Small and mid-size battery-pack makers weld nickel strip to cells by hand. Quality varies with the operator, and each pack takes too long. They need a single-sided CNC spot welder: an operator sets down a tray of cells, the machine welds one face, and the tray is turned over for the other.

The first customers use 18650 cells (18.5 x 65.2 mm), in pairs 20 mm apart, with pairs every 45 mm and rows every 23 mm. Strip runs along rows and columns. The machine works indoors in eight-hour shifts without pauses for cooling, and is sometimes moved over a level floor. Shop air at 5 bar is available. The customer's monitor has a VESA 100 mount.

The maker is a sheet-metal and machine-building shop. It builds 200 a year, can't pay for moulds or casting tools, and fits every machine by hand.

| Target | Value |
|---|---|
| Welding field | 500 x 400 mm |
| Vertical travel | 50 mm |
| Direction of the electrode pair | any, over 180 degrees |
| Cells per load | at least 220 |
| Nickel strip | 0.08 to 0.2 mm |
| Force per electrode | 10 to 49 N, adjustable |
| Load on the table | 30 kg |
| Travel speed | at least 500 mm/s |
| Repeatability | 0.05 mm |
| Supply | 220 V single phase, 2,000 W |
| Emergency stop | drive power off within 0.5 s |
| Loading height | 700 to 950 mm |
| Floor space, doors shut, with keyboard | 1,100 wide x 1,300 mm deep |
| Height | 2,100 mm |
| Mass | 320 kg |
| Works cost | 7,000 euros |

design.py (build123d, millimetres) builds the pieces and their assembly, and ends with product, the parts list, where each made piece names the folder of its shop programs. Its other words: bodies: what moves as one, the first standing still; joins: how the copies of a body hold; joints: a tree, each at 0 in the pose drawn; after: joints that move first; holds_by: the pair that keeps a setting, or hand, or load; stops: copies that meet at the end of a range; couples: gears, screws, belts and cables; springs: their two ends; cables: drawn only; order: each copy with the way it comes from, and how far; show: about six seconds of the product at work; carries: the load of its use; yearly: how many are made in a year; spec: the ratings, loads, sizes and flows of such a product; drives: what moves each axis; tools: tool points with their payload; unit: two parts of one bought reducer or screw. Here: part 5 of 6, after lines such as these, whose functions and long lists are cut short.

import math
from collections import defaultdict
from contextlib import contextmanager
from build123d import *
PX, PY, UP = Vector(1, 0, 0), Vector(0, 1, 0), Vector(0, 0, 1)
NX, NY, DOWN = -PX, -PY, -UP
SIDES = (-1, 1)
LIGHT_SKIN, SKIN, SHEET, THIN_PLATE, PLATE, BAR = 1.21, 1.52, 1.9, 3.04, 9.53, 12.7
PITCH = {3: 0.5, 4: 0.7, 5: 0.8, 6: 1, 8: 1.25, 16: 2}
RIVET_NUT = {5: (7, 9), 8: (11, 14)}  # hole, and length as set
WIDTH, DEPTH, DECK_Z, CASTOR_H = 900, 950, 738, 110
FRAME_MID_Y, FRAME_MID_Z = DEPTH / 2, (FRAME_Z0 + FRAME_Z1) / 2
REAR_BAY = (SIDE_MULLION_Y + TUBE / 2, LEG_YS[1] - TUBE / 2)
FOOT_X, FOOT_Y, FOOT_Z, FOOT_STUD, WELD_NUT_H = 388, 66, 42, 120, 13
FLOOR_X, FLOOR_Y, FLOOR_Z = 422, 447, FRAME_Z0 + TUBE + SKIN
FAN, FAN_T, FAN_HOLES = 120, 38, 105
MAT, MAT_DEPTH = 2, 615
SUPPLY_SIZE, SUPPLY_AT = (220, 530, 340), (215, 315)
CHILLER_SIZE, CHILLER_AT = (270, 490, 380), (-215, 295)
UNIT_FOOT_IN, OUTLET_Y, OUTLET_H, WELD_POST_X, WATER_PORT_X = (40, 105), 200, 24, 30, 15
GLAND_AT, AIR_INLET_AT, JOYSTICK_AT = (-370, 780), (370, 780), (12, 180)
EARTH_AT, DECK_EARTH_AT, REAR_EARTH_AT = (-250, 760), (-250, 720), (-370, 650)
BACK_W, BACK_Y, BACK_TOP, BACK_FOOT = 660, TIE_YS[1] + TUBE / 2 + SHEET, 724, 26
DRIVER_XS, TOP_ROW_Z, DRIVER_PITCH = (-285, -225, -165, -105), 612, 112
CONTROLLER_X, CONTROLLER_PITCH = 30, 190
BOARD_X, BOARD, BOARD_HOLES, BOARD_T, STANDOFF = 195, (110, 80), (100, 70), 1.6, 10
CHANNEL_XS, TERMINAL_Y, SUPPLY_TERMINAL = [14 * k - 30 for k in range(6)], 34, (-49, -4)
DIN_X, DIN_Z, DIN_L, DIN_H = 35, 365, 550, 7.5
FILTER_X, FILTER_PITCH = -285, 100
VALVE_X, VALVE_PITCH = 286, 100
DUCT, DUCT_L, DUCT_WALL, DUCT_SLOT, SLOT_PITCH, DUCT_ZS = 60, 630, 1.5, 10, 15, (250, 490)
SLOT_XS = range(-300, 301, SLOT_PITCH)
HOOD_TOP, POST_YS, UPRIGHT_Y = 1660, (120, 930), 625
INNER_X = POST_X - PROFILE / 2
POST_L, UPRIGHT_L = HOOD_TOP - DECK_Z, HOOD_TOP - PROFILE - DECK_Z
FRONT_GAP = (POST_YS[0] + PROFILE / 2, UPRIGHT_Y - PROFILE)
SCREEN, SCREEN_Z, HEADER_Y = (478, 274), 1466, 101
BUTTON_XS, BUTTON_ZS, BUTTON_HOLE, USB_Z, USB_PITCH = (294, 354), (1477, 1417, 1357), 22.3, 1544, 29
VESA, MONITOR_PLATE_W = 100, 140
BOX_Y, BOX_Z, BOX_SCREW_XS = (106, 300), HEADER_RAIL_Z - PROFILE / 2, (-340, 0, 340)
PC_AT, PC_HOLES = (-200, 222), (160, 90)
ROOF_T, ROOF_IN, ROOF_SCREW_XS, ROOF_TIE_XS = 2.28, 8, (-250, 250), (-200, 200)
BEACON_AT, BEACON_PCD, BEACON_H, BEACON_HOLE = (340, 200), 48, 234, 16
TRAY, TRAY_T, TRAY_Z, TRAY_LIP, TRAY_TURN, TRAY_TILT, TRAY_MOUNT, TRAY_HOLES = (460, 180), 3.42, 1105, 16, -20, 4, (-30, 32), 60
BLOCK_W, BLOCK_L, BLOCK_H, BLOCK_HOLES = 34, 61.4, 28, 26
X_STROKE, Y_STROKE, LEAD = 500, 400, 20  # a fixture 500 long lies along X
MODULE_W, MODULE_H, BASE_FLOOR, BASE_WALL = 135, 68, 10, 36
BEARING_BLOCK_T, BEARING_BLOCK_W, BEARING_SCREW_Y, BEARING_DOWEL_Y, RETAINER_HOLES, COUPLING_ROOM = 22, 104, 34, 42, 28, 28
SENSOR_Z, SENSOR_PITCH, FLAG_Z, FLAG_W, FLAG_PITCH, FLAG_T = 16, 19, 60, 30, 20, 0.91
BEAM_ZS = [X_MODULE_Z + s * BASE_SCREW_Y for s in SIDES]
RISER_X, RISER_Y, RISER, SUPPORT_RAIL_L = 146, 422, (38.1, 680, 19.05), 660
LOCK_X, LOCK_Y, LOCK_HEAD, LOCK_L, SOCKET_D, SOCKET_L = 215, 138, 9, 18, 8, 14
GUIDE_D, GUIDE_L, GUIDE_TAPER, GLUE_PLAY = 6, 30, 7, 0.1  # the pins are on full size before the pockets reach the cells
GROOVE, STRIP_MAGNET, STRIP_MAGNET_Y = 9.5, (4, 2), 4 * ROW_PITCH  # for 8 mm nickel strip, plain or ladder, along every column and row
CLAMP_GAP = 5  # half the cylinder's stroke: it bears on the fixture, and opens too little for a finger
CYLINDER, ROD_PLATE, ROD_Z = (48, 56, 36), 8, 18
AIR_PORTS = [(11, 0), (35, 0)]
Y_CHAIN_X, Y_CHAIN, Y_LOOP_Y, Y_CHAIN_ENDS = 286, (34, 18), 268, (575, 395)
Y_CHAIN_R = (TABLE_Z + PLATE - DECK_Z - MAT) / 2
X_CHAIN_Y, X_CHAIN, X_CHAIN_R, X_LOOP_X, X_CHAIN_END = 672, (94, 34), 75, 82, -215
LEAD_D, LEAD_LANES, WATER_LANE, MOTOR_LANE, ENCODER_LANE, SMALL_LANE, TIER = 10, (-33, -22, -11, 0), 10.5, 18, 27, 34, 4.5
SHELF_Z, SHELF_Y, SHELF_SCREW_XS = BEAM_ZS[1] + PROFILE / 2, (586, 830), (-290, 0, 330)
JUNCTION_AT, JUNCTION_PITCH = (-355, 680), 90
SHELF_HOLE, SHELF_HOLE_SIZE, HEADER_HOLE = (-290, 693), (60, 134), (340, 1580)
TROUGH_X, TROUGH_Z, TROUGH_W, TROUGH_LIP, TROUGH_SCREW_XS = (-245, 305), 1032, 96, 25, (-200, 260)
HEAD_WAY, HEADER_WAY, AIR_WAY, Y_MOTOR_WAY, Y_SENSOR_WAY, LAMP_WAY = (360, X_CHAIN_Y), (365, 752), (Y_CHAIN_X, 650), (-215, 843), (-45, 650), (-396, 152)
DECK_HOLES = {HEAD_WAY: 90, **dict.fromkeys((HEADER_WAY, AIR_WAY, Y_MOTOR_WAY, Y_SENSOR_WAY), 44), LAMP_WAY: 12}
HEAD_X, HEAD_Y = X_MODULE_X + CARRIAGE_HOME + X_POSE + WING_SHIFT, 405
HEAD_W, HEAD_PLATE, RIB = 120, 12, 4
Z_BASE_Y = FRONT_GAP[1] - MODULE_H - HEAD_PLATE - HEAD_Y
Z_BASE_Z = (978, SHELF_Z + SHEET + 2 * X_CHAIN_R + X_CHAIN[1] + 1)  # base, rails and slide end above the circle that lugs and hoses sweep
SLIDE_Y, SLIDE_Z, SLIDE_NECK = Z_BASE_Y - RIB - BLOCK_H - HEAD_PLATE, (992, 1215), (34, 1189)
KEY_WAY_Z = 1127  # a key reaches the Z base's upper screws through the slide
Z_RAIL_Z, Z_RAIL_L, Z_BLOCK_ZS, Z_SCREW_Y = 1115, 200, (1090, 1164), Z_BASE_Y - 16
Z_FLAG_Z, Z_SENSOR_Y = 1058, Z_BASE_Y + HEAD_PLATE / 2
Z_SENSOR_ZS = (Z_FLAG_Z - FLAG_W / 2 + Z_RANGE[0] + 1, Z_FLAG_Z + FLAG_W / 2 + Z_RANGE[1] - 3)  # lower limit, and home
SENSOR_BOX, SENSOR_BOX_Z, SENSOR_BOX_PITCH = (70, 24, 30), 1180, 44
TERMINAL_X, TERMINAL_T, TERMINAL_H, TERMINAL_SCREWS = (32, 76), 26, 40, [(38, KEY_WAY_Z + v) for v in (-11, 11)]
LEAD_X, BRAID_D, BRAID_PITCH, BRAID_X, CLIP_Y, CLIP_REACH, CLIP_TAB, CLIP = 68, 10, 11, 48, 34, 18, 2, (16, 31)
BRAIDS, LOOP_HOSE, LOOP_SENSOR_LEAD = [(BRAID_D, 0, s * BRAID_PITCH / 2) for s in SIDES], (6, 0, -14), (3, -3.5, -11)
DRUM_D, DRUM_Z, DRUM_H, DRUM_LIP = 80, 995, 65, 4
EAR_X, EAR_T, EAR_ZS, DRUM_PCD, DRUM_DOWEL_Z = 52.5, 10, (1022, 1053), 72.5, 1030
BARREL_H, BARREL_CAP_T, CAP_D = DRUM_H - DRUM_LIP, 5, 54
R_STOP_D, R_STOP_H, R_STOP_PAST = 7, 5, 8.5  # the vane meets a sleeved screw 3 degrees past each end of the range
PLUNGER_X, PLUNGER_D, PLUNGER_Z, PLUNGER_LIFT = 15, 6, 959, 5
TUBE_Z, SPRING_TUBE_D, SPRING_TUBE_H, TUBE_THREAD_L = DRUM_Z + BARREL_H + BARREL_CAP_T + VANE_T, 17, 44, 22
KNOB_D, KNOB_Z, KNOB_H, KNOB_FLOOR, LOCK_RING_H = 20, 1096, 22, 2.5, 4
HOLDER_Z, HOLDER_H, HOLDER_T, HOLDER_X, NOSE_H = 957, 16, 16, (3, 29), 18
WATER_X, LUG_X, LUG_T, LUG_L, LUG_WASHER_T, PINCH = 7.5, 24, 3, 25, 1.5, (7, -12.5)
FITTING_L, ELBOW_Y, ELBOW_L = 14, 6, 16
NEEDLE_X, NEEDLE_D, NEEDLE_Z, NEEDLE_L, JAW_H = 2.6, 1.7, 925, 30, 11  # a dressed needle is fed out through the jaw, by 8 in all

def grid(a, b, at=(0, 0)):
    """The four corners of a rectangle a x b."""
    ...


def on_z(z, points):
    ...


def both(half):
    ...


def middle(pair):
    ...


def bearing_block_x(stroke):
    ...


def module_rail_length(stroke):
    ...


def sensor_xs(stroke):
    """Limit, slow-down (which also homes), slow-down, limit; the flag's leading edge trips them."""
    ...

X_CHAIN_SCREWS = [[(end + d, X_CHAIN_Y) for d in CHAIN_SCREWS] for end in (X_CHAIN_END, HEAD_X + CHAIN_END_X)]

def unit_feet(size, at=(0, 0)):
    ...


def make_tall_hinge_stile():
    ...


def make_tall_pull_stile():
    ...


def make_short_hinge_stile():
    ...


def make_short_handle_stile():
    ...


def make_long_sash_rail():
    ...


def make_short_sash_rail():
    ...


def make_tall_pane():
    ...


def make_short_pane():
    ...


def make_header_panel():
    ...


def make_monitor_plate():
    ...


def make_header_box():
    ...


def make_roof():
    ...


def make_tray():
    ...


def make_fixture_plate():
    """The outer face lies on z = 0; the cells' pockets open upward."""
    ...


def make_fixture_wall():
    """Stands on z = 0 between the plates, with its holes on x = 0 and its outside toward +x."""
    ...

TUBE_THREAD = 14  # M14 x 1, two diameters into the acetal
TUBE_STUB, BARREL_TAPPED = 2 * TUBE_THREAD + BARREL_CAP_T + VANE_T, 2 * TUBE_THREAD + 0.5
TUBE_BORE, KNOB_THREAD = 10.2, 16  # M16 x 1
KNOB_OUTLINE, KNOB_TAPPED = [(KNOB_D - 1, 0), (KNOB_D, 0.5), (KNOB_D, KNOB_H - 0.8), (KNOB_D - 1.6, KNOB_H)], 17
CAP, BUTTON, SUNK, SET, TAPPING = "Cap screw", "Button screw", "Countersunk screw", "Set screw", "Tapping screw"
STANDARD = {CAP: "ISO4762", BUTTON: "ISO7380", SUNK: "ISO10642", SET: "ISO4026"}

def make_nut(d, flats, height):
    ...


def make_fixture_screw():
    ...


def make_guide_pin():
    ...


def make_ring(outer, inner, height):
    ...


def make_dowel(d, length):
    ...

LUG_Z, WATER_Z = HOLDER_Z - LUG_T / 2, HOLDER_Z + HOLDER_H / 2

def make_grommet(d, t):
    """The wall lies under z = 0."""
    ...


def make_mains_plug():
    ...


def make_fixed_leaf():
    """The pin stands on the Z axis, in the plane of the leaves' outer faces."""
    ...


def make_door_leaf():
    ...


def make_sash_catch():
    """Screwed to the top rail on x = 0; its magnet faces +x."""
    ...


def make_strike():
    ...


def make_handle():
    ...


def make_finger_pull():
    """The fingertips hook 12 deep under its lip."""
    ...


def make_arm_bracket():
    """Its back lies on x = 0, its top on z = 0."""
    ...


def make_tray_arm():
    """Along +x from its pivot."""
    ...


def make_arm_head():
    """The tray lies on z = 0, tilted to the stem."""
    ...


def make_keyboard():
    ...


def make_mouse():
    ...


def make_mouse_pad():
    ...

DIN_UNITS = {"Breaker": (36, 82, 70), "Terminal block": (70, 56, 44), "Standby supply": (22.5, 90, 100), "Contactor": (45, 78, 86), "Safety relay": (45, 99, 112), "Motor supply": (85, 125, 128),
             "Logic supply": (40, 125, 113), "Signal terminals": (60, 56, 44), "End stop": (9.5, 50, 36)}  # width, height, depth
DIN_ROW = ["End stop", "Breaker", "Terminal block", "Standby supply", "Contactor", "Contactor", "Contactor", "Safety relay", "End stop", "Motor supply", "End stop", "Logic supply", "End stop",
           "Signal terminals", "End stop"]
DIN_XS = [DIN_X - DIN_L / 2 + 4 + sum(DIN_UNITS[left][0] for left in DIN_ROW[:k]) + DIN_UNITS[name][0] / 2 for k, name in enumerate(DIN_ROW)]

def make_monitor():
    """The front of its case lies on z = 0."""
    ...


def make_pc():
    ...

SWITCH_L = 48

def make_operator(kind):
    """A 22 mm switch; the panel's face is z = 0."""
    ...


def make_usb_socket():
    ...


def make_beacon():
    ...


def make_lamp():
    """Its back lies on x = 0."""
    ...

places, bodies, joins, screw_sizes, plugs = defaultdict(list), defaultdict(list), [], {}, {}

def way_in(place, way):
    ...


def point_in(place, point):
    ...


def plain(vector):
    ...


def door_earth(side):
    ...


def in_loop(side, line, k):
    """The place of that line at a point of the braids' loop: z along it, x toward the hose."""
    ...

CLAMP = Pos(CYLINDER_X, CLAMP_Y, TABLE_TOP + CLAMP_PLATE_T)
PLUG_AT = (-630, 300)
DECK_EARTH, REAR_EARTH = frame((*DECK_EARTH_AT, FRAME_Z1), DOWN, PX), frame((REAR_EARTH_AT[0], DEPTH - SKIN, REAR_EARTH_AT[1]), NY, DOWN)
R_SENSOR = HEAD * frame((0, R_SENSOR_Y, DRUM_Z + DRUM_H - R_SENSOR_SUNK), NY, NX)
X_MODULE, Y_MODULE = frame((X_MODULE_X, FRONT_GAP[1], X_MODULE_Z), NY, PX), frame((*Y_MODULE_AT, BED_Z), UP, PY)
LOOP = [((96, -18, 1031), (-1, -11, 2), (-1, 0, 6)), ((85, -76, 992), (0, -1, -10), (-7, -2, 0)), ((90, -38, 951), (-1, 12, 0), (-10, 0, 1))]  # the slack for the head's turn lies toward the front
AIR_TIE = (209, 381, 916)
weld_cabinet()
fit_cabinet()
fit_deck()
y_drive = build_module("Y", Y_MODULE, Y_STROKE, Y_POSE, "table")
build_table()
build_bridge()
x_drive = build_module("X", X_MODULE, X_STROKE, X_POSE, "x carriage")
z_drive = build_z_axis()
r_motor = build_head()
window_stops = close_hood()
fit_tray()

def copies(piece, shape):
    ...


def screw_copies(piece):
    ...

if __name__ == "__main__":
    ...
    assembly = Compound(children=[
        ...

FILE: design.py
        *copies("Header panel", make_header_panel()),  # Header panel
        *copies("Selector", make_operator("selector")),  # Selector
        *copies("Manual button", make_operator("button")),  # Manual button
        *copies("Reset button", make_operator("button")),  # Reset button
        *copies("Start button", make_operator("button")),  # Start button
        *copies("Stop button", make_operator("stop")),  # Stop button
        *copies("Nut M22", make_nut(22, 28, 6)),  # Nut M22
        *copies("USB socket", make_usb_socket()),  # USB socket
        *copies("Monitor", make_monitor()),  # Monitor
        *copies("Monitor plate", make_monitor_plate()),  # Monitor plate
        *copies("Header box", make_header_box()),  # Header box
        *copies("Header grommet", make_grommet(44, SKIN)),  # Header grommet
        *copies("PC", make_pc()),  # PC
        *copies("Lamp", make_lamp()),  # Lamp
        *copies("Tall hinge stile", make_tall_hinge_stile()),  # Tall hinge stile
        *copies("Long sash rail", make_long_sash_rail()),  # Long sash rail
        *copies("Tall pane", make_tall_pane()),  # Tall pane
        *copies("Tall pull stile", make_tall_pull_stile()),  # Tall pull stile
        *copies("Strike", make_strike()),  # Strike
        *copies("Finger pull", make_finger_pull()),  # Finger pull
        *copies("Fixed leaf", make_fixed_leaf()),  # Fixed leaf
        *copies("Door leaf", make_door_leaf()),  # Door leaf
        *copies("Sash catch", make_sash_catch()),  # Sash catch
        *copies("Short hinge stile", make_short_hinge_stile()),  # Short hinge stile
        *copies("Short sash rail", make_short_sash_rail()),  # Short sash rail
        *copies("Short pane", make_short_pane()),  # Short pane
        *copies("Short handle stile", make_short_handle_stile()),  # Short handle stile
        *copies("Handle", make_handle()),  # Handle
        *copies("Roof", make_roof()),  # Roof
        *copies("Roof grommet", make_grommet(BEACON_HOLE, ROOF_T)),  # Roof grommet
        *copies("Beacon", make_beacon()),  # Beacon
        *copies("Fixture plate", make_fixture_plate()),  # Fixture plate
        *copies("Fixture wall", make_fixture_wall()),  # Fixture wall
        *copies("Fixture socket", make_ring(SOCKET_D, 5, SOCKET_L)),  # Fixture socket
        *copies("Fixture screw", make_fixture_screw()),  # Fixture screw
        *copies("Guide pin", make_guide_pin()),  # Guide pin
        *copies("Strip magnet", make_dowel(*STRIP_MAGNET)),  # Strip magnet
        *copies("Arm bracket", make_arm_bracket()),  # Arm bracket
        *copies("Tray arm", make_tray_arm()),  # Tray arm
        *copies("Arm head", make_arm_head()),  # Arm head
        *copies("Tray", make_tray()),  # Tray
        *copies("Keyboard", make_keyboard()),  # Keyboard
        *copies("Mouse pad", make_mouse_pad()),  # Mouse pad
        *copies("Mouse", make_mouse()),  # Mouse
        *copies("Mains plug", make_mains_plug()),  # Mains plug
        *screw_copies("Button screw M3x10"),  # Button screw M3x10
        *screw_copies("Button screw M3x6"),  # Button screw M3x6
        *screw_copies("Button screw M3x8"),  # Button screw M3x8
        *screw_copies("Button screw M4x10"),  # Button screw M4x10
        *screw_copies("Button screw M4x12"),  # Button screw M4x12
        *screw_copies("Button screw M4x6"),  # Button screw M4x6
        *screw_copies("Button screw M4x8"),  # Button screw M4x8
        *screw_copies("Button screw M5x10"),  # Button screw M5x10
        *screw_copies("Button screw M5x12"),  # Button screw M5x12
        *screw_copies("Button screw M6x20"),  # Button screw M6x20
        *screw_copies("Button screw M8x20"),  # Button screw M8x20
        *screw_copies("Cap screw M3x10"),  # Cap screw M3x10
        *screw_copies("Cap screw M3x12"),  # Cap screw M3x12
        *screw_copies("Cap screw M3x14"),  # Cap screw M3x14
        *screw_copies("Cap screw M4x10"),  # Cap screw M4x10
        *screw_copies("Cap screw M4x12"),  # Cap screw M4x12
        *screw_copies("Cap screw M4x14"),  # Cap screw M4x14
        *screw_copies("Cap screw M4x16"),  # Cap screw M4x16
        *screw_copies("Cap screw M4x20"),  # Cap screw M4x20
        *screw_copies("Cap screw M4x35"),  # Cap screw M4x35
        *screw_copies("Cap screw M4x45"),  # Cap screw M4x45
        *screw_copies("Cap screw M5x16"),  # Cap screw M5x16
        *screw_copies("Cap screw M5x20"),  # Cap screw M5x20
        *screw_copies("Cap screw M5x25"),  # Cap screw M5x25
        *screw_copies("Cap screw M5x30"),  # Cap screw M5x30
        *screw_copies("Cap screw M5x35"),  # Cap screw M5x35
        *screw_copies("Cap screw M5x40"),  # Cap screw M5x40
        *screw_copies("Cap screw M6x12"),  # Cap screw M6x12
        *screw_copies("Cap screw M6x14"),  # Cap screw M6x14
        *screw_copies("Cap screw M6x16"),  # Cap screw M6x16
        *screw_copies("Cap screw M8x40"),  # Cap screw M8x40
        *screw_copies("Cap screw M8x45"),  # Cap screw M8x45
        *screw_copies("Countersunk screw M3x10"),  # Countersunk screw M3x10
        *screw_copies("Countersunk screw M4x12"),  # Countersunk screw M4x12
        *screw_copies("Countersunk screw M5x12"),  # Countersunk screw M5x12
        *screw_copies("Countersunk screw M5x20"),  # Countersunk screw M5x20
        *screw_copies("Countersunk screw M6x20"),  # Countersunk screw M6x20
        *screw_copies("Countersunk screw M8x30"),  # Countersunk screw M8x30
        *screw_copies("Set screw M4x5"),  # Set screw M4x5
        *screw_copies("Tapping screw 4.2x13"),  # Tapping screw 4.2x13
        *screw_copies("Tapping screw 4.2x9.5"),  # Tapping screw 4.2x9.5
    ])


def made(names, material, finish):
    return {name: {"folder": name.lower().replace(" ", "_"), "material": material, "finish": finish} for name in names}


def bought(what, finish, grams=None, threads=(), **more):
    return {"bought": what, "finish": finish, **({"grams": grams} if grams else {}), **({"threads": list(threads)} if threads else {}), **more}


def thread(d, points, way, depth, male=False, pitch=None):
    return [{"male": male, "d": d, "pitch": pitch or PITCH[d], "from": plain(p), "to": plain(Vector(p) + way * depth)} for p in points]


WHITE, ALUMINIUM, BLACK, PLASTIC, STEEL = "#e4e6e5 paint", "#c3c7cb paint", "#1c2226 paint", "#17191b plastic", "steel"
ORIGIN = [(0, 0, 0)]
MOTOR_NAME = "closed-loop stepper motor NEMA 23, 2 N m, 48 V 4.2 A, with 1000-line encoder"
Z_MOTOR_NAME = "closed-loop stepper motor NEMA 23, 1.2 N m, 48 V 3 A, with 1000-line encoder and 24 V spring brake"
CYLINDER_NAME = f"guided compact air cylinder, bore 25, stroke {2 * CLAMP_GAP}"
ARM_NAME = "keyboard arm with friction swivels"
HINGE_NAME = "profile hinge 60 x 50 with 110 degree stop"
CASTOR_NAME = "swivel castor 75 mm with brake, 130 kg"
OPERATOR_THREAD = thread(22, ORIGIN, DOWN, 16, True, 1.5)
GLAND_THREAD = thread(20, ORIGIN, DOWN, 10, True, 1.5)

pieces = {
    **made(("Leg", "Front tube", "Cross tube", "Lower side tube", "Upper side tube", "Mullion", "Castor plate"), "mild steel S235", WHITE),
    **made(("Fascia", "Floor", "Side panel", "Fan panel", "Rear panel", "Cabinet door", "Strike angle", "Header panel", "Monitor plate", "Shelf", "Cable trough"), "steel DC01", WHITE),
    **made(("Header box", "Roof"), "aluminium 5052-H32", WHITE),
    **made(("Back plate",), "galvanised steel DX51D", "zinc steel"),
    **made(("Front post", "Rear post", "Left upright", "Right upright", "Cross rail", "Top side rail", "Front sill", "Short sill", "Rear sill", "Short rail", "Tall hinge stile",
            "Tall pull stile", "Short hinge stile", "Short handle stile", "Long sash rail", "Short sash rail", "X base", "Y base", "X cover", "Y cover"), "aluminium 6063-T6", "anodised aluminium"),
    **made(("Deck", "Idle plate", "Motor plate", "Bearing block", "Carriage", "Riser", "Spacer bar", "Table plate", "Left stop", "Rear stop", "Clamp plate", "Pusher", "Bearing sleeve"),
           "aluminium 6061-T6", "anodised aluminium"),
    **made(("Z base", "Z top plate", "Z bearing block", "Z stop", "Z nut bracket", "Slide", "Motor shelf", "Drum", "Drum ring"), "aluminium 6061-T6", "#1c2226 anodised"),
    **made(("Tray",), "aluminium 5052-H32", "anodised aluminium"),
    **made(("Retainer", "Z retainer", "Flag", "Y flag"), "steel DC01", "zinc steel"),
    **made(("Mat",), "rubber NBR", "#0c6655 rubber"),
    **made(("Pusher facing", "Stop facing"), "rubber NBR", "black rubber"),
    **made(("Tall pane", "Low pane"), "acrylic", "#c99a76 plastic"),  # delivered in their protective paper
    **made(("Short pane",), "acrylic", "clear"),
    **made(("Table top",), "phenolic laminate", "#7fa884 plastic"),
    **made(("Fixture plate", "Fixture wall"), "phenolic laminate", "#8e3527 plastic"),
    **made(("Barrel", "Barrel cap", "Home vane"), "acetal (POM)", PLASTIC),
    **made(("Spindle", "Spring seat", "Spring tube", "Force knob", "Lock ring"), "stainless steel 303", "stainless steel"),
    **made(("Plunger",), "stainless steel 420", "stainless steel"),
    **made(("Plunger spring",), "spring steel", STEEL),
    **made(("Left holder", "Right holder"), "copper", "nickel"),
    **made(("Output board",), "FR4", "green plastic"),
    **{name: {"bought": f"TAPPING {d}x{length}" if kind == TAPPING else f"{STANDARD[kind]} M{d}x{length}"} for name, (kind, d, length) in screw_sizes.items()},
    **{f"Slot nut M{d}": bought(f"T-slot nut M{d} for slot 8, with sprung ball", "zinc steel", 11, thread(d, [(0, 0, 2)], DOWN, 8.5), material="steel") for d in (5, 6)},
    **{f"Rivet nut M{d}": bought(f"blind rivet nut M{d}, knurled, flush head", "zinc steel", grams, thread(d, ORIGIN, DOWN, RIVET_NUT[d][1]), material="steel", set=True) for d, grams in ((5, 1.5), (8, 5.5))},
    **{f"Bearing 6000 {ring}": {"bought": "BEARING 6000"} for ring in ("inner", "outer")},
    **{f"Bearing {size} {ring}": bought(f"angular-contact bearing {size}-2RS, {sizes}, matched for a preloaded pair", STEEL, grams)
       for size, sizes, rings in (("7001", "12 x 28 x 8", (6, 16)), ("708", "8 x 22 x 7", (3, 9))) for ring, grams in zip(("inner", "outer"), rings)},
    **{f"Bearing 6810 {ring}": bought("ball bearing 6810-2RS, 50 x 65 x 7", STEEL, 26) for ring in ("inner", "outer")},
    "Nut M16": {"bought": "ISO4032 M16"},
    "Weld nut": bought("hexagon weld nut DIN 929 M16", STEEL, 28, thread(16, ORIGIN, UP, WELD_NUT_H), material="mild steel S235"),
    "Nut M5": {"bought": "ISO4032 M5"},
    "Nut M4": {"bought": "ISO4032 M4"},
    "Clinch nut": {"bought": "CLINCH M4"},
    "Conical washer": bought("conical spring washer DIN 6796 M6", "zinc steel", 1.4, material="spring steel"),
    "Toothed washer": bought("toothed lock washer DIN 6797 M5", "zinc steel", 0.3, material="spring steel"),
    **{f"Grommet {d}": bought(f"cable grommet for a {d} mm hole", "black rubber", d / 4, material="rubber") for d in set(DECK_HOLES.values())},
    **{f"{wall} grommet": bought(f"cable grommet for a {d} mm hole in sheet", "black rubber", grams, material="rubber") for wall, d, grams in (("Shelf", 44, 5), ("Header", 44, 5), ("Roof", BEACON_HOLE, 1))},
    "Edge guard": bought("grommet strip for 2 mm sheet", "black rubber", 12, material="rubber"),
    "Glazing strip": bought("glazing strip for slot 8 and a 6 mm pane", "black rubber", 9, material="rubber EPDM"),
    "Lead clamp": bought("steel P-clip with a rubber insert for 2 x 10, 6 and 3", "black rubber", 9),
    "Lead terminal": bought("finger-safe power terminal, 2 x 25 mm2 to 2 x 25 mm2", PLASTIC, 90),
    "Cable tie": bought("cable tie 3.6 x 100", "white plastic", 0.4, material="PA6"),
    "Hose tie": bought("cable tie 3.6 x 100", "white plastic", 0.4, material="PA6"),
    "Tie mount": bought("self-adhesive cable tie mount 20 x 20", "white plastic", 1.2, material="PA6"),
    "Duct": bought(f"self-adhesive slotted wiring duct {DUCT} x {DUCT} with cover", "grey plastic", 230, material="PVC"),
    **{f"{where} strip": bought(f"cover strip for slot 8, {length} long", "#b9bdc1 plastic", 20, material="PP") for where, length in (("Post", POST_L - MAT), ("Rail", round(2 * INNER_X)))},
    "Needle": bought(f"welding needle {NEEDLE_D} x {NEEDLE_L} of alumina-strengthened copper C15760", "copper", 0.6),
    "Fixture screw": bought(f"captive two-start screw M5 x {LOCK_L}, countersunk, hardened", "blackened steel", 3, thread(5, [(0, 0, -LOCK_L)], UP, 10, True), material="steel"),
    "Fixture socket": bought(f"threaded socket for a two-start screw M5, {SOCKET_D} x {SOCKET_L}, grooved for bonding", "stainless steel", 3.4, thread(5, ORIGIN, UP, SOCKET_L), material="stainless steel 304"),
    "Guide pin": bought(f"hardened guide pin {GUIDE_D} x {GUIDE_L} with tapered nose", STEEL, 6, material="bearing steel 100Cr6"),
    "Strip magnet": {"bought": "MAGNET 4x2"},
    "Earth stud": {"bought": "STUD M5x12"},
    "Earth lug": bought("ring terminal M5 for 2.5 mm2", "tin", 1, material="copper"),
    "Nut M20": bought("gland lock nut M20x1.5", PLASTIC, 3, thread(20, ORIGIN, UP, 6, pitch=1.5)),
    **{f"Lock nut M{d}": bought(f"self-locking shaft nut M{d}x{pitch}", STEEL, grams, thread(d, ORIGIN, UP, 5.4, pitch=pitch)) for d, pitch, grams in ((12, 1, 8), (8, 0.75, 5))},
    "Standoff": {"bought": "STANDOFF M3x10"},
    "Dowel": {"bought": "ISO2338 5x16"},
    "Door pin": bought("hardened dowel pin ISO 8734 6 x 55", STEEL, 12, material="bearing steel 100Cr6"),
    "Door spacer": bought("nylon spacer 6.2 x 12 x 10", "white plastic", 1, material="PA6"),
    "Door washer": bought("nylon spacer 6.2 x 12 x 2", "white plastic", 0.4, material="PA6"),
    "Bush": bought("sintered bronze bush 6 x 10 x 15", "bronze", 5, material="sintered bronze"),
    "Motor case": bought(MOTOR_NAME, BLACK, 950), "Motor rotor": bought(MOTOR_NAME, STEEL, 300),
    "Z motor case": bought(Z_MOTOR_NAME, BLACK, 1150), "Z motor rotor": bought(Z_MOTOR_NAME, STEEL, 250),
    "Coupling": bought("clamp coupling 30 x 35, bores 8 and 10", "aluminium", 55),
    "Z coupling": bought("clamp coupling 30 x 35, bores 8 and 6.35", "aluminium", 55),
    "R coupling": bought("clamp coupling 30 x 35, bores 8 and 7.94", "aluminium", 55),
    **{f"{axis} ball screw": bought(f"ball screw SFU1620, stroke {stroke}, ends machined", STEEL, grams, thread(12, [(0, 0, bearing_block_x(stroke) + BEARING_BLOCK_T - 1)], UP, 7, True, 1))
       for axis, stroke, grams in (("X", X_STROKE, 980), ("Y", Y_STROKE, 840))},
    **{f"{axis} ball nut": bought(f"ball screw SFU1620, stroke {stroke}, ends machined", STEEL, 210) for axis, stroke in (("X", X_STROKE), ("Y", Y_STROKE))},
    "Z ball screw": bought("ball screw SFS1205, stroke 54, ends machined", STEEL, 110, thread(8, [(0, 0, 13)], UP, 9, True, 0.75)),
    "Z ball nut": bought("ball screw SFS1205, stroke 54, ends machined", STEEL, 120),
    **{name: bought(f"linear guide rail HGR15 x {length}", STEEL, round(1.45 * length), material="bearing steel 100Cr6")
       for name, length in (("X rail", module_rail_length(X_STROKE)), ("Y rail", module_rail_length(Y_STROKE)), ("Support rail", SUPPORT_RAIL_L), ("Z rail", Z_RAIL_L))},
    "Guide block": bought("linear guide block HGH15CA, sealed", STEEL, 180, thread(4, on_z(BLOCK_H, grid(BLOCK_HOLES, BLOCK_HOLES)), DOWN, 7)),
    "Buffer": bought("polyurethane buffer 12 x 10, M4 female, 0.8 J at 5 mm", "black rubber", 3, thread(4, ORIGIN, UP, 5)),
    "Stud buffer": bought("polyurethane buffer 12 x 10, M4 stud, 0.8 J at 5 mm", "black rubber", 3, thread(4, ORIGIN, DOWN, 6, True)),
    "Buffer ring": bought("polyurethane buffer ring 13 x 23 x 10", "black rubber", 3),
    "Fork sensor": bought("fork photo sensor 24 V, NPN, with lead", PLASTIC, 8),
    "Force sensor": bought("miniature fork photo sensor 24 V, NPN, with flexible lead", PLASTIC, 3),
    "Stop sleeve": bought(f"polyurethane sleeve 3.1 x {R_STOP_D} x {R_STOP_H}", "black rubber", 0.2),
    **{f"X chain {run}": bought(f"drag chain 25 x 77, R{X_CHAIN_R}, with dividers, end brackets and strain reliefs", PLASTIC, grams, threads) for run, grams, threads in
       (("fixed", 330, ()), ("bend", 420, ()), ("middle", 90, ()), ("moving", 170, thread(4, [(x - X_LOOP_X, 0, Z_BASE_Z[1] - SHELF_Z - SHEET) for x, _ in X_CHAIN_SCREWS[1]], DOWN, 5)))},
    **{f"Y chain {run}": bought("drag chain 15 x 25, R38, with end brackets", PLASTIC, grams) for run, grams in (("fixed", 55), ("bend", 90), ("middle", 20), ("moving", 45))},
    "Cylinder body": bought(CYLINDER_NAME, "aluminium", 230, thread(5, on_z(CYLINDER[2], AIR_PORTS), DOWN, 6)),
    "Cylinder rods": bought(CYLINDER_NAME, STEEL, 110, thread(5, [(-CLAMP_GAP - ROD_PLATE, v, ROD_Z) for v in both(9)], PX, ROD_PLATE)),
    "Air elbow": bought("throttle elbow M5 for 6 mm tube", PLASTIC, 9, thread(5, ORIGIN, DOWN, 4, True)),
    "Hose barb": bought("hose fitting M5 with gasket and union nut, for 6 x 4 hose, 10 bar", "nickel", 4, thread(5, ORIGIN, DOWN, 5, True)),
    "Hose elbow": bought("swivel hose elbow M5 with gasket and union nut, for 6 x 4 hose, 10 bar", "nickel", 7, thread(5, [(-ELBOW_Y, 0, 0)], NX, 5, True)),
    "Hose clip": bought("twin clip for 21 x 10 and 6", PLASTIC, 1, material="PA6"),
    "Cable lug": bought("tubular cable lug for 2 x 25 mm2, M6, sleeved", PLASTIC, 18, material="copper"),
    "Castor fork": bought(CASTOR_NAME, "zinc steel", 520), "Castor wheel": bought(CASTOR_NAME, "black rubber", 180),
    "Foot": bought(f"levelling foot 80 mm, M16 x {FOOT_STUD}", PLASTIC, 320, thread(16, [(0, 0, 33)], UP, FOOT_STUD, True)),
    "Flush pull": bought("snap-in flush pull 112 x 43", "#a9acae plastic", 28, material="ABS"),
    "Door magnet": bought("magnetic door catch, 40 N", "white plastic", 20),
    "Fan": bought("fan 120 x 38, 24 V 6 W", PLASTIC, 260, material="PBT-GF30"),
    "Fan guard": bought("wire fan guard 120", "chrome", 45),
    "Cable gland": bought("cable gland M20", PLASTIC, 10, GLAND_THREAD),
    "Air inlet": bought("bulkhead push-in fitting M20 for 10 mm tube", "nickel", 35, GLAND_THREAD),
    "Mains plug": bought("mains plug 250 V 16 A, earthed", "white plastic", 50),
    "Post cap": bought("profile end cap 40 x 40", PLASTIC, 7, material="PA6"),
    "Fixed leaf": bought(HINGE_NAME, ALUMINIUM, 45), "Door leaf": bought(HINGE_NAME, ALUMINIUM, 40),
    "Sash catch": bought("magnetic catch for profile doors, 30 N", "grey plastic", 25),
    "Strike": bought("self-adhesive steel strike plate", "zinc steel", 6),
    "Handle": bought("bow handle, 70 mm centres", PLASTIC, 25),
    "Finger pull": bought("finger pull with undercut lip, 70 mm centres", "chrome", 35),
    "Arm bracket": bought(ARM_NAME, "#6f7375 paint", 210), "Tray arm": bought(ARM_NAME, "#6f7375 paint", 420),
    "Arm head": bought(ARM_NAME, "#6f7375 paint", 160, thread(3, on_z(0, grid(TRAY_HOLES, TRAY_HOLES)), DOWN, 8)),
    "Keyboard": bought("wireless compact keyboard", "#ecebe6 plastic", 280),
    "Mouse": bought("wireless mouse", "#33373a plastic", 80),
    "Mouse pad": bought("mouse pad 176 x 180", "#8fc1ea rubber", 60),
    "Weld supply": bought("transistor spot welding supply 220 V 600 W, 10000 A pulse, booted terminals, RS485", "grey paint", 38500, thread(6, on_z(0, unit_feet(SUPPLY_SIZE)), UP, 14)),
    "Chiller": bought("water cooler 220 V 100 W with pump, run input and flow switch", "white paint", 9500, thread(6, on_z(0, unit_feet(CHILLER_SIZE)), UP, 14)),
    "Driver": bought("closed-loop stepper driver 48 V 7 A, with quick-stop input", BLACK, 280),
    "Controller": bought("four-axis motion controller 24 V 8 W", "grey paint", 550),
    "Mains filter": bought("mains filter 250 V 16 A, with finger-safe terminals", "zinc steel", 260),
    "Clamp valve": bought("5/2 solenoid valve 24 V 3 W with regulator", "aluminium", 350),
    "DIN rail": bought(f"DIN rail TS35 x 7.5 x {DIN_L}", "zinc steel", 185),
    "Breaker": bought("circuit breaker 2-pole 230 V C16 with 30 mA residual current trip, DIN clip", "white plastic", 220),
    "Terminal block": bought("terminal block, 12 ways with earth, 500 V 32 A, DIN clip", "grey plastic", 130),
    "Signal terminals": bought("two-tier terminal block, 22 ways, 24 V, DIN clip", "grey plastic", 130),
    "End stop": bought("screw end stop, DIN clip", "grey plastic", 10),
    "Joystick": bought("jog joystick 24 V, with lead", PLASTIC, 300),
    "Contactor": bought("contactor 230 V 18 A with mirror contact, coil 24 V, DIN clip", "grey plastic", 480),
    "Safety relay": bought("safety relay 24 V, two channels, feedback loop, three instant contacts and three delayed by 0.3 s, DIN clip", "yellow plastic", 350),
    "Standby supply": bought("power supply 230 V to 24 V 0.6 A, DIN clip", "grey plastic", 130),
    "Motor supply": bought("power supply 230 V to 48 V 10 A, DIN clip", "aluminium", 1500),
    "Logic supply": bought("power supply 230 V to 24 V 5 A, DIN clip", "aluminium", 600),
    "Monitor": bought("open-frame monitor 21.5 inch, 24 V 25 W", "#22343d plastic", 3200, thread(4, on_z(FRONT_GAP[0] - HEADER_Y - SKIN, grid(VESA, VESA)), DOWN, 10)),
    "PC": bought("fanless industrial PC 24 V 30 W", BLACK, 1200, thread(4, on_z(0, grid(*PC_HOLES)), UP, 10)),
    "Selector": bought("selector switch 22 mm, 24 V 3 A", "#20272b plastic", 25, OPERATOR_THREAD),
    "Manual button": bought("push button 22 mm, grey, 24 V 3 A", "#a4a8ad plastic", 20, OPERATOR_THREAD),
    "Reset button": bought("push button 22 mm, yellow, 24 V 3 A", "#e0a23a plastic", 20, OPERATOR_THREAD),
    "Start button": bought("push button 22 mm, green, 24 V 3 A", "#12996a plastic", 20, OPERATOR_THREAD),
    "Stop button": bought("emergency stop button 22 mm, two break contacts, 24 V 3 A", "#a5202f plastic", 40, OPERATOR_THREAD),
    "Nut M22": bought("ring nut M22x1.5", PLASTIC, 3, thread(22, ORIGIN, UP, 6, pitch=1.5)),
    "USB socket": bought("panel USB socket with lead", PLASTIC, 20, thread(3, [(v, 0, 0) for v in both(USB_PITCH / 2)], UP, 8)),
    "Beacon": bought("three-colour signal tower 24 V 3 W", "#dcd9de plastic", 280),
    "Lamp": bought("LED work lamp 24 V 5 W", "#8d9597 paint", 110),
    "Junction box": bought("sensor junction box 24 V, 6 ports", "white plastic", 160),
    "Sensor box": bought("sensor junction box 24 V, 5 ports and a trunk plug", PLASTIC, 60),
}
pieces["Barrel"]["threads"] = thread(TUBE_THREAD, [(v, 0, BARREL_H) for v in both(PLUNGER_X)], DOWN, BARREL_TAPPED, pitch=1)
pieces["Spring tube"]["threads"] = thread(TUBE_THREAD, [(0, 0, -TUBE_STUB)], UP, TUBE_STUB - 2, True, 1) + thread(KNOB_THREAD, [(0, 0, SPRING_TUBE_H)], DOWN, TUBE_THREAD_L - 2, True, 1)
pieces["Force knob"]["threads"] = thread(KNOB_THREAD, ORIGIN, UP, KNOB_TAPPED, pitch=1)
pieces["Lock ring"]["threads"] = thread(KNOB_THREAD, ORIGIN, UP, LOCK_RING_H, pitch=1)

BLACK_LEAD, GREY_LEAD, BLUE_HOSE, EARTH_LEAD = "black rubber", "grey rubber", "#2f6fb5 plastic", "#7fae2e rubber"
FLEX, FREE = 3.6, 0  # the radius of a fixed bend, in diameters; a corner over which the cable hangs free


def laid(d, finish, *legs, then=()):
    """legs: (body, corner, corner, ...). Corners are rounded; a fourth number is that corner's own radius. then: further points, each with its body and way."""
    corners = [(body, Vector(tuple(p)[:3]), (*tuple(p), FLEX * d)[3]) for body, *points in legs for p in points]
    ways = [(b[1] - a[1]).normalized() for a, b in zip(corners, corners[1:])]
    through = [(*corners[0][:2], ways[0])]
    for (body, p, radius), a, b in zip(corners[1:], ways, ways[1:] + ways[-1:]):
        back = radius * math.tan(math.radians(a.get_angle(b)) / 2)
        for point, way in ((p - a * back, a), (p + b * back, b)):
            if radius != FREE and (point - through[-1][1]).dot(way) > 1:
                through.append((body, point, way))
    return {"d": d, "finish": finish, "through": [[body, plain(p), plain(way)] for body, p, way in [*through, *then]]}


# On the back plate each wire goes from a unit's top or bottom straight through a slot into a duct, and on inside it.
TOP, BOTTOM = 1, -1
LOW_DUCT, HIGH_DUCT = DUCT_ZS
CONTACTORS = ("Main contactor", "First contactor", "Second contactor")
UNITS = {**{name: (x, DIN_Z, *DIN_UNITS[name][:2]) for name, x in zip(DIN_ROW, DIN_XS)},
         **{name: (x, DIN_Z, *DIN_UNITS["Contactor"][:2]) for name, x in zip(CONTACTORS, DIN_XS[DIN_ROW.index("Contactor"):])},
         **{axis: (x, TOP_ROW_Z, 34, 100) for axis, x in zip("yxzr", DRIVER_XS)},
         "Controller": (CONTROLLER_X, TOP_ROW_Z, 176, 110), "Filter": (FILTER_X, DIN_Z, 52, 86), "Valve": (VALVE_X, TOP_ROW_Z, 50, 86)}  # x, z, width, height
taken = defaultdict(int)


def terminal(name, end=BOTTOM):
    """The next free terminal at that end of a unit."""
    x, z, width, height = UNITS[name]
    slots = [v for v in SLOT_XS if abs(v - x) < width / 2 - 3]
    tier, k = divmod(taken[name, end], len(slots))
    taken[name, end] += 1
    return [(slots[k], BACK_Y + 14 + 8 * tier, z + end * height / 2)]


def output(x, z, deep):
    """A terminal of the output board, and the way from it to a slot."""
    x, z, y = BOARD_X - x, TOP_ROW_Z + z, BACK_Y + deep
    slot = min(SLOT_XS, key=lambda v: abs(v - x))
    return [(x, BACK_Y + STANDOFF - SHEET + BOARD_T, z), (x, y, z), (x, y, TOP_ROW_Z - 55), (slot, y, HIGH_DUCT + DUCT / 2 + 8)]


def channel(k):
    return output(CHANNEL_XS[k], -TERMINAL_Y, 32)


def duct_lane(d, drop):
    """The height of the next lane in the duct that this terminal faces."""
    duct = LOW_DUCT if drop[-1][2] < DIN_Z else HIGH_DUCT
    taken[duct] += 1
    return duct + max(DUCT / 2 - FLEX * d, 0) * (taken[duct] % 5 - 2) / 2


def wire(d, a, b):
    """Between two units that face the same duct."""
    z = duct_lane(d, a)
    turns = [(*end[-1][:2], z) for end in (a, b)] * (abs(a[-1][0] - b[-1][0]) > SLOT_PITCH)
    return laid(d, GREY_LEAD, ("frame", *a, *turns, *b[::-1]))


def ducted(d, drop, x, *ys):
    """From a terminal along its duct and out at the end, to that x, and on at the same height to that y."""
    z = duct_lane(d, drop)
    return [*drop, (*drop[-1][:2], z), (x, drop[-1][1], z), *[(x, y, z) for y in ys]]


def to_unit(d, drop, side, y, x=378):
    """Round the back plate's edge, into the side of the chiller (-1) or of the weld supply (1)."""
    way = ducted(d, drop, side * x, y)
    (w, _, _), (middle_x, _) = (SUPPLY_SIZE, SUPPLY_AT) if side > 0 else (CHILLER_SIZE, CHILLER_AT)
    return laid(d, GREY_LEAD, ("frame", *way, (middle_x + side * w / 2, y, min(way[-1][2], FLOOR_Z + SUPPLY_SIZE[2] - 10))))


CHAIN_Z, TURN_R = SHELF_Z + SHEET + X_CHAIN[1] / 2, 48
CHAIN_TOP, UNDER_SHELF, TURN_X = CHAIN_Z + 2 * X_CHAIN_R, CHAIN_Z - 2 * TURN_R, SHELF_HOLE[0] - 10


def under_shelf(lane, tier=0):
    """Up through the deck, along the trough behind the bridge, and round through the shelf."""
    r, y = TURN_R - tier, X_CHAIN_Y + lane
    return [(HEAD_WAY[0] - tier, y, UNDER_SHELF + tier), (TURN_X + tier, y, UNDER_SHELF + tier, r), (TURN_X + tier, y, CHAIN_Z - tier, r)]


def x_chain(lane, tier=0):
    r, y = X_CHAIN_R + tier, X_CHAIN_Y + lane
    return ("x chain", (X_LOOP_X + r, y, CHAIN_Z - tier, r), (X_LOOP_X + r, y, CHAIN_TOP + tier, r))


def to_carriage(d, drop, lane, tier):
    x = HEAD_WAY[0] - tier
    return [("frame", *ducted(d, drop, x), (x, X_CHAIN_Y + lane, 560), *under_shelf(lane, tier)), x_chain(lane, tier)]


def off_head(x, y, z, *radius):
    return (HEAD_X + x, HEAD_Y + y, z, *radius)


PLUNGERS = dict(zip(SIDES, ("left plunger", "right plunger")))
CHAIN_BEHIND, TERMINAL_MID, TERMINAL_TOP = X_CHAIN_Y - HEAD_Y, SLIDE_Y - TERMINAL_T / 2, KEY_WAY_Z + TERMINAL_H / 2
HOSE_Y = SLIDE_Y - TERMINAL_T - 4.5  # it passes in front of the terminal


def weld_lead(k):
    """Two to each terminal on the slide. From the chain's end they hang free round the Z base, and give with the slide."""
    side, pair, lane = (1, -1)[k // 2], SIDES[k % 2] * (LEAD_D / 2 + 1), LEAD_LANES[k]
    post, high = (SUPPLY_AT[0] - side * WELD_POST_X, SUPPLY_AT[1] + OUTLET_Y - pair), 650 - 12 * k
    turn, z = -36 - 11 * k, CHAIN_TOP + pair
    way = [(turn, 160 - 11 * k, CHAIN_TOP), (LEAD_X, 160 - 11 * k, z)] if side > 0 else [(-LEAD_X, 165, z)]
    return laid(LEAD_D, BLACK_LEAD, ("frame", (*post, FLOOR_Z + SUPPLY_SIZE[2] + OUTLET_H), (*post, high), (HEAD_WAY[0], post[1], high), (HEAD_WAY[0], X_CHAIN_Y + lane, high), *under_shelf(lane)),
                x_chain(lane), ("x carriage", *[off_head(*p) for p in [(turn, CHAIN_BEHIND + lane, CHAIN_TOP), *way]]),
                ("z slide", off_head(side * LEAD_X, TERMINAL_MID - pair, z, FREE), off_head(side * LEAD_X, TERMINAL_MID - pair, TERMINAL_TOP)))

def through_clip(side, line):
    """The corner over the clip on the drum's ear, and a point just past it."""
    (d, outward, rearward), slant = line, math.sqrt(0.5)
    x, z = [v + (CLIP_REACH + outward) * slant for v in (EAR_X, EAR_ZS[1])]
    above = BRAID_X + outward
    return [off_head(side * above, CLIP_Y + rearward, z + x - above, 3.2 * d), off_head(side * (x + 5), CLIP_Y + rearward, z - 5)]


def loop(side, line, body, *ends):
    """Straight through the tie and round the loop, to points that turn with the head."""
    tied = [in_loop(side, line, 0) * Pos(0, 0, z) for z in both(2)]
    hanging = [("z slide", place.position, way_in(place, UP)) for place in (*tied, *[in_loop(side, line, k) for k in range(1, len(LOOP))])]
    return [*hanging, *[(body, off_head(side * x, y, z), NX * side) for x, y, z in ends]]


def braid(side, line):
    """Its loop has the length for a quarter turn each way, in which it passes under the slide and in front of the Z base."""
    d, _, rearward = line
    return laid(d, BLACK_LEAD, ("z slide", off_head(side * BRAID_X, TERMINAL_MID + rearward, KEY_WAY_Z - TERMINAL_H / 2), *through_clip(side, line)),
                then=loop(side, line, PLUNGERS[side], (LUG_X + LUG_L, rearward, LUG_Z)))


def water_hose(side):
    tier, port, across = -side * TIER, (CHILLER_AT[0] + side * WATER_PORT_X, CHILLER_AT[1] + OUTLET_Y), 562 - side * 4
    x, y, low, front = HEAD_WAY[0] - tier, HOSE_Y, CHAIN_TOP - 22, -HOLDER_T / 2 - ELBOW_Y
    way = [(-30, CHAIN_BEHIND + WATER_LANE, CHAIN_TOP + tier), (-30, 220, low), (-30, 140, low), (LEAD_X + 12, 140, low)] if side > 0 else [(-45, CHAIN_BEHIND + WATER_LANE, CHAIN_TOP + tier), (-48, 235, CHAIN_TOP + 18), (-LEAD_X - 12, 140, CHAIN_TOP + 18)]
    return laid(6, BLACK_LEAD, ("frame", (*port, FLOOR_Z + CHILLER_SIZE[2] + OUTLET_H), (*port, 592), (port[0] + 65, across, 592), (x, across, 592), (x, X_CHAIN_Y + WATER_LANE, 592), *under_shelf(WATER_LANE, tier)),
                x_chain(WATER_LANE, tier), ("x carriage", *[off_head(*p) for p in way]),
                ("z slide", off_head(side * (LEAD_X + 12), y, low, FREE), off_head(side * (LEAD_X + 12), y, TERMINAL_TOP + 15), off_head(side * BRAID_X, y, TERMINAL_TOP - 30), *through_clip(side, LOOP_HOSE)),
                then=loop(side, LOOP_HOSE, PLUNGERS[side], (LUG_X + LUG_L, front, WATER_Z), (WATER_X + ELBOW_L, front, WATER_Z)))


def water_link():
    """Joins the two holders' waterways in series, behind them."""
    half = [(WATER_X, HOLDER_T / 2 + FITTING_L), (WATER_X, 31), (22, 48), (22, 78)]
    return laid(6, "clear", *[(PLUNGERS[s], *[off_head(s * x, y, WATER_Z) for x, y in half[::-s]]) for s in SIDES])


def from_sensor_box(side, z, x):
    """Out of the box behind the Z base, and round the base's edge."""
    behind = Z_BASE_Y + HEAD_PLATE + SENSOR_BOX[1] / 2
    return [off_head(side * SENSOR_BOX[0] / 2, behind, SENSOR_BOX_Z + z), off_head(side * x, behind, SENSOR_BOX_Z + z)]


def over_slide(side, x, y, z):
    """From the sensor box, in a slack arch that gives with the slide, to that y in front of it."""
    return ("x carriage", *from_sensor_box(side, z, x), off_head(side * x, 90, 1235), off_head(side * x, y, 1235, FREE))


def force_sensor_lead(side):
    y, x = HOSE_Y - 5, BRAID_X - 6
    return laid(3, BLACK_LEAD, over_slide(side, LEAD_X + 17, y, 8), ("z slide", off_head(side * (LEAD_X + 17), y, TERMINAL_TOP + 25), off_head(side * x, y, TERMINAL_TOP - 25), *through_clip(side, LOOP_SENSOR_LEAD)),
                then=loop(side, LOOP_SENSOR_LEAD, "spindle", (LUG_X + 5, 0, DRUM_Z - 9)))


def z_sensor_lead(k):
    z, x = Z_SENSOR_ZS[k], HEAD_W / 2 + 34 - 4 * k
    box = from_sensor_box(1, -4 * k - 2, x)
    return laid(3, BLACK_LEAD, ("x carriage", *box, off_head(x, Z_SENSOR_Y, SENSOR_BOX_Z - 50), off_head(x, Z_SENSOR_Y, z), off_head(HEAD_W / 2 + 15, Z_SENSOR_Y, z)))


def z_motor(d, lane, shift):
    """The motor's cable, its encoder's or its brake's, to the plug on the motor."""
    plug, x = point_in(plugs["z screw"], (shift, 0, 0)), HEAD_X - 28
    start = terminal("Safety relay", TOP) if lane == SMALL_LANE else terminal("z")
    return laid(d, BLACK_LEAD, *to_carriage(d, start, lane, TIER), ("x carriage", (x, X_CHAIN_Y + lane, CHAIN_TOP + TIER), (x, X_CHAIN_Y + lane, plug.Z), plug + PY * 50, plug))


def r_motor_lead(d, lane, shift):
    """It arches over the Z top plate's left side, and gives with the slide."""
    plug, x, high = point_in(plugs["spindle"], (shift, 0, 0)), HEAD_X - 62 + shift, 1370
    return laid(d, BLACK_LEAD, *to_carriage(d, terminal("r"), lane, -TIER), ("x carriage", (x, X_CHAIN_Y + lane, CHAIN_TOP - TIER), (x, X_CHAIN_Y + lane, high), (x - 8, 540, high)),
                ("z slide", (x - 8, plug.Y, high, FREE), (x - 8, plug.Y, plug.Z), plug))


def y_motor(d, z, shift):
    plug, x = point_in(plugs["y screw"], (0, 0, shift)), Y_MOTOR_WAY[0] - shift
    start = (DRIVER_XS[0], BACK_Y + 86, TOP_ROW_Z + z)
    return laid(d, BLACK_LEAD, ("frame", start, (start[0], plug.Y, start[2]), (x, plug.Y, start[2]), (x, plug.Y, plug.Z), plug))


def x_motor(d, shift):
    """Its spare length lies in a loop on the shelf, behind the X chain's track, and passes the track beyond the chain's reach."""
    plug, top = point_in(plugs["x screw"], (0, 0, shift)), SHELF_Z + SHEET + d / 2
    x, y, near, right = HEADER_WAY[0] - 12, HEADER_WAY[1] + 2 * shift, 730 - shift, 338 + shift
    spare = [(x, y, top + 26), (290, 800 + shift, top), (150 - shift, 815 + shift, top, 40), (150 - shift, near, top, 40), (right, near, top), (right, plug.Y, top + 12), (plug.X, plug.Y, top + 12), plug]
    return laid(d, BLACK_LEAD, ("frame", *ducted(d, terminal("x"), x, y), *spare))


def air_hose(side):
    x, z, r = Y_CHAIN_X + side * 5, DECK_Z + MAT + Y_CHAIN[1] / 2, Y_CHAIN_R
    elbow, (tie_x, tie_y, tie_z) = point_in(CLAMP, (AIR_PORTS[side > 0][0], 20, CYLINDER[2] + 8)), AIR_TIE
    left, right, top = tie_x - 25, tie_x + 25, tie_z + 2
    coil = [(right, tie_y + 3, top), (left, tie_y + 3, top), (left, tie_y, top - 60), (right, tie_y - 3, top - 60), (right, tie_y - 3, top), (left, tie_y - 3, top)]
    way = coil if side < 0 else [(right, tie_y, top - 5.5), (left + 6, tie_y, top - 5.5)]
    return laid(6, BLACK_LEAD, ("frame", (x, AIR_WAY[1], TOP_ROW_Z + 43), (x, AIR_WAY[1], z), (x, Y_CHAIN_ENDS[0], z)), ("y chain", (x, Y_LOOP_Y - r, z, r), (x, Y_LOOP_Y - r, z + 2 * r, r)),
                ("table", (x, 440, z + 2 * r), (x - 20, 425, 880), *way, elbow + PY * 42, elbow))


def y_sensor(k):
    start, z = point_in(Y_MODULE, (sensor_xs(Y_STROKE)[k], -MODULE_W / 2 - 15, SENSOR_Z)), DECK_Z + MAT + 2
    x, y = Y_SENSOR_WAY[0] + 4 * (1.5 - k), start.Y if k == 3 else Y_SENSOR_WAY[1] - 2  # the last sensor stands beside the hole
    on_mat = [(x, start.Y + 22, z), (x, y - 60, z)] * (start.Y < y - 120)
    return laid(3, BLACK_LEAD, ("frame", start, (x, start.Y, start.Z), *on_mat, (x, y, z + 10), (x, y, TOP_ROW_Z + 55)))


def x_sensor(k):
    """The far ones run along behind the lower beam."""
    start, top = point_in(X_MODULE, (sensor_xs(X_STROKE)[k], -MODULE_W / 2 - 15, SENSOR_Z)), SHELF_Z + SHEET + 12
    x, y, low, behind = SHELF_HOLE[0] - 20, 726 + 8 * k, start.Z - 18, UPRIGHT_Y + 3
    way = [(start.X, behind, low), (start.X, behind, BEAM_ZS[0] + 4 * k), (x, behind, BEAM_ZS[0] + 4 * k), (x, y, BEAM_ZS[0] + 4 * k)] if start.X > 0 else [(start.X, 650, low), (x, y, low)]
    return laid(3, BLACK_LEAD, ("frame", start, (start.X, start.Y, low), *way, (x, y, top), (JUNCTION_AT[0] + 22, y, top)))


def to_header(d, drop, spot, *rest, start=None):
    """Up through deck and shelf beside the right upright, and into the header box."""
    x, far, z = HEADER_WAY[0] + spot[0], HEADER_WAY[1] + spot[1], HEADER_HOLE[1] + spot[1]
    start = [*start, (x, far, start[-1][2] + 100)] if start else ducted(d, drop, x, far)
    return laid(d, GREY_LEAD, ("frame", *start, (x, far, z), (HEADER_HOLE[0] + spot[0], BOX_Y[1] + 60, z), (HEADER_HOLE[0] + spot[0], rest[0][1], z), *rest))


def contacts(column, row, shift=0):
    return (BUTTON_XS[column], HEADER_Y + SWITCH_L, BUTTON_ZS[row] + shift)


def panel_link(a, b):
    return laid(4, GREY_LEAD, ("frame", a, (a[0], 180, a[2]), (b[0], 180, b[2]), b))


def pc(y, z=30):
    return (PC_AT[0] + 100, PC_AT[1] + y, BOX_Z + z)


def to_pc(y, z=30):
    return [(PC_AT[0] + 180, PC_AT[1] + y, BOX_Z + z), pc(y, z)]


def fan_lead(side):
    x, y = side * 392, middle(REAR_BAY) - 45
    return laid(4, GREY_LEAD, ("frame", *ducted(4, terminal("Logic supply", TOP), x, y), (x, y, FRAME_MID_Z), (side * (WIDTH / 2 - SKIN - FAN_T), y, FRAME_MID_Z)))


def off_lug(body, place):
    return (body, point_in(place, (18, 0, 3.1)), point_in(place, (50, 0, 3.1)))


def earth(place, shift):
    """From a ring terminal in the rear compartment to an earth way on the terminal block's face."""
    x, z = UNITS["Terminal block"][0] + shift, DIN_Z
    return laid(4, EARTH_LEAD, off_lug("frame", place), ("frame", (x, BACK_Y + 130, z), (x, BACK_Y + DIN_H + DIN_UNITS["Terminal block"][2], z)))


def door_earth_lead(side, body):
    way = ducted(4, terminal("Terminal block"), side * 402, 160)
    return laid(4, EARTH_LEAD, off_lug(body, door_earth(side)), ("frame", (side * 370, 70, 330), *way[::-1]))


r_sensor = point_in(R_SENSOR, (0, -15, -3))
trunk_end = off_head(0, Z_BASE_Y + HEAD_PLATE + SENSOR_BOX[1], SENSOR_BOX_Z)
supply_side = (SUPPLY_AT[0] + SUPPLY_SIZE[0] / 2, 560, 420)

# Rails
#   220 V 16 A from the cord, by breaker and filter, to the terminals. Only the standby supply is live while the POWER selector is off.
#   24 V 0.6 A from the standby supply, through the POWER selector, pulls in the main contactor.
#   220 V from the main contactor: weld supply 600 W, chiller 100 W, 24 V supply, and by two more contactors in series the 48 V supply; 6.5 A in all.
#   The mains terminals lie behind the screwed rear panel. Frame, both doors, rear panel and deck have an earth lead each.
#   48 V 10 A from the motor supply: four drivers of 7 A; X, Y and R draw 4.2 A a phase at most, Z 3 A.
#   24 V 5 A from the logic supply: controller, safety relay, output board, sensors, fans, lamp, beacon, PC and monitor; 4.7 A in all.
#   Weld pulse, 30 V for 10 ms at most: to each pole two 25 mm2 chain cables, which roll on 7.5 diameters, then two 25 mm2 braids to the holder's lug; the sense wires lie in their sleeves.
#   The loop's 3.2 milliohms pass 9,400 of the supply's 10,000 A; the strip takes 2,000 to 4,000.
# Loads
#   Y motor and encoder: driver 1, through the deck. X motor and encoder: driver 2, through deck and shelf. Z and R motors and encoders: drivers 3 and 4, by the X chain.
#   Z brake, clamp valve, the beacon's three lamps, weld trigger: channels 1 to 6 of the output board, which the controller switches.
#   Y sensors: controller inputs, through the deck. X sensors: junction box on the shelf, then one trunk to the controller.
#   Z home, Z lower limit, R home and both force sensors: the box behind the Z base, then one trunk by the X chain to the junction box.
#   The controller fires only while both force sensors are dark, at 8 N a needle or more. One that darkens 1 mm early stops Z, with 2 mm of the plunger's lift to spare.
#   R homes toward the vane's edge, whichever side it stands on, and takes its zero from the encoder's index.
#   The chiller's flow switch, the weld supply's done and fault signals and the joystick: controller inputs. The PC sets the weld supply by RS485.
#   Panel: one cable to the signal terminals; from there stop and reset go to the safety relay, POWER to the main contactor, the light selector to the lamp, and the rest to the controller.
#   Stop button: both channels of the safety relay. At once it opens the drivers' quick-stop inputs and the controller's, so that the motors brake under power, the weld supply's enable
#   and the chiller's run input. After 0.3 s it drops both contactors, and so the 48 V, and the Z brake's coil. It resets only if both mirror contacts have closed.
#   Water: chiller, right holder, link, left holder, chiller. Air: inlet, valve, Y chain, both ends of the cylinder.
cables = [
    laid(10, BLACK_LEAD, ("frame", (PLUG_AT[0], PLUG_AT[1] + 36, 12), (PLUG_AT[0], PLUG_AT[1] + 130, 5), (GLAND_AT[0], GLAND_AT[1] - 120, 5), (*GLAND_AT, 5),
                          *ducted(10, terminal("Breaker"), *GLAND_AT)[::-1])),
    earth(Pos(*EARTH_AT, FLOOR_Z), 10), earth(DECK_EARTH, 0), earth(REAR_EARTH, -10),
    wire(8, terminal("Breaker", TOP), terminal("Filter", TOP)),
    wire(8, terminal("Filter"), terminal("Terminal block")),
    wire(5, terminal("Terminal block"), terminal("Standby supply")),
    wire(7, terminal("Terminal block", TOP), terminal("Main contactor", TOP)),
    wire(7, terminal("Main contactor"), terminal("Terminal block")),
    wire(5, terminal("Terminal block", TOP), terminal("First contactor", TOP)),
    wire(5, terminal("First contactor"), terminal("Second contactor")),
    wire(5, terminal("Second contactor", TOP), terminal("Motor supply", TOP)),
    wire(5, terminal("Terminal block"), terminal("Logic supply")),
    to_unit(8, terminal("Terminal block"), 1, 540), to_unit(7, terminal("Terminal block"), -1, 500),
    *[door_earth_lead(s, body) for s, body in zip(SIDES, ("left door", "right door"))],
    wire(4, terminal("Standby supply", TOP), terminal("Signal terminals", TOP)),
    wire(4, terminal("Signal terminals", TOP), terminal("Main contactor", TOP)),
    *[wire(5, terminal("Motor supply", TOP), terminal(axis)) for axis in "yxzr"],
    *[wire(5, terminal("Controller"), terminal(axis)) for axis in "yxzr"],
    *[wire(3, terminal("Safety relay", TOP), terminal(unit)) for unit in (*"yxzr", "Controller")],
    *[wire(4, terminal("Safety relay"), terminal(name)) for name in CONTACTORS[1:]],  # each coil, and its mirror contact
    wire(4, terminal("Logic supply", TOP), terminal("Controller")),
    wire(4, terminal("Logic supply"), terminal("Safety relay")),
    wire(4, terminal("Logic supply"), terminal("Signal terminals")),
    wire(4, terminal("Logic supply", TOP), output(*SUPPLY_TERMINAL, 40)),
    *[wire(3, terminal("Controller"), output(x, TERMINAL_Y, 48)) for x in CHANNEL_XS],
    wire(4, channel(0), terminal("Safety relay", TOP)),
    wire(4, channel(1), terminal("Valve")),
    wire(5, terminal("Signal terminals"), terminal("Safety relay")),
    wire(5, terminal("Signal terminals", TOP), terminal("Controller")),
    to_unit(4, terminal("Controller"), -1, 480), to_unit(4, terminal("Safety relay", TOP), -1, 500, 384),
    to_unit(4, terminal("Controller"), 1, 540), to_unit(4, terminal("Safety relay", TOP), 1, 520, 384), to_unit(4, channel(5), 1, 500, 390),
    laid(5, BLACK_LEAD, ("frame", *ducted(5, terminal("Controller"), -345, 590), (-345, 590, FLOOR_Z + 3), (JOYSTICK_AT[0], 590, FLOOR_Z + 3), (JOYSTICK_AT[0], JOYSTICK_AT[1] + 70, FLOOR_Z + 10))),
    *[fan_lead(s) for s in SIDES],
    *[weld_lead(k) for k in range(4)],
    *[braid(s, line) for s in SIDES for line in BRAIDS],
    *[water_hose(s) for s in SIDES],
    water_link(),
    laid(10, BLUE_HOSE, ("frame", (*AIR_INLET_AT, FLOOR_Z + 8), (*AIR_INLET_AT, 400), (VALVE_X, 790, 520), (VALVE_X, 790, TOP_ROW_Z), (VALVE_X, BACK_Y + 55, TOP_ROW_Z))),
    *[air_hose(s) for s in SIDES],
    y_motor(7, -15, 3), y_motor(5, 12, -3),
    x_motor(7, 3), x_motor(5, -3),
    z_motor(7, MOTOR_LANE, -5), z_motor(5, ENCODER_LANE, 1), z_motor(4, SMALL_LANE, 6),
    r_motor_lead(7, MOTOR_LANE, 3), r_motor_lead(5, ENCODER_LANE, -3),
    laid(6, BLACK_LEAD, ("frame", (JUNCTION_AT[0] + 22, X_CHAIN_Y + SMALL_LANE, CHAIN_Z + TIER), (X_CHAIN_END, X_CHAIN_Y + SMALL_LANE, CHAIN_Z + TIER)), x_chain(SMALL_LANE, -TIER),
         ("x carriage", *[off_head(-28, CHAIN_BEHIND + SMALL_LANE, z) for z in (CHAIN_TOP - TIER, SENSOR_BOX_Z)], Vector(trunk_end) + PY * 40, trunk_end)),
    z_sensor_lead(0), z_sensor_lead(1),
    *[force_sensor_lead(s) for s in SIDES],
    laid(3, BLACK_LEAD, over_slide(-1, LEAD_X + 21, 15, 2), ("z slide", off_head(-LEAD_X - 21, 15, TERMINAL_TOP + 8), off_head(-36, 17, TERMINAL_TOP + 8), off_head(-24, 46, 1135), (r_sensor.X, r_sensor.Y, 1110), r_sensor)),
    laid(6, BLACK_LEAD, ("frame", *ducted(6, terminal("Controller"), HEADER_WAY[0], HEADER_WAY[1] - 14), (HEADER_WAY[0], HEADER_WAY[1] - 14, UNDER_SHELF), (TROUGH_X[1] + 15, 714, UNDER_SHELF),
                         (TURN_X, 714, UNDER_SHELF), (TURN_X, 714, CHAIN_Z + 8), (JUNCTION_AT[0] + 22, 714, CHAIN_Z + 8))),
    *[y_sensor(k) for k in range(4)],
    *[x_sensor(k) for k in range(4)],
    to_header(8, terminal("Signal terminals", TOP), (12, 0), (BUTTON_XS[1], 220, BUTTON_ZS[2]), contacts(1, 2)),
    *[panel_link(contacts(*a, 7), contacts(*b, -7)) for a, b in (((1, 2), (1, 1)), ((1, 1), (1, 0)), ((0, 2), (0, 1)), ((0, 1), (0, 0)))],
    panel_link(contacts(1, 2, -7), contacts(0, 2, -7)),
    *[to_header(3, channel(k), (3.2 * (k - 3), 0), (BEACON_AT[0] + 3.2 * (k - 3), BEACON_AT[1], HOOD_TOP + ROOF_T + 80)) for k in (2, 3, 4)],
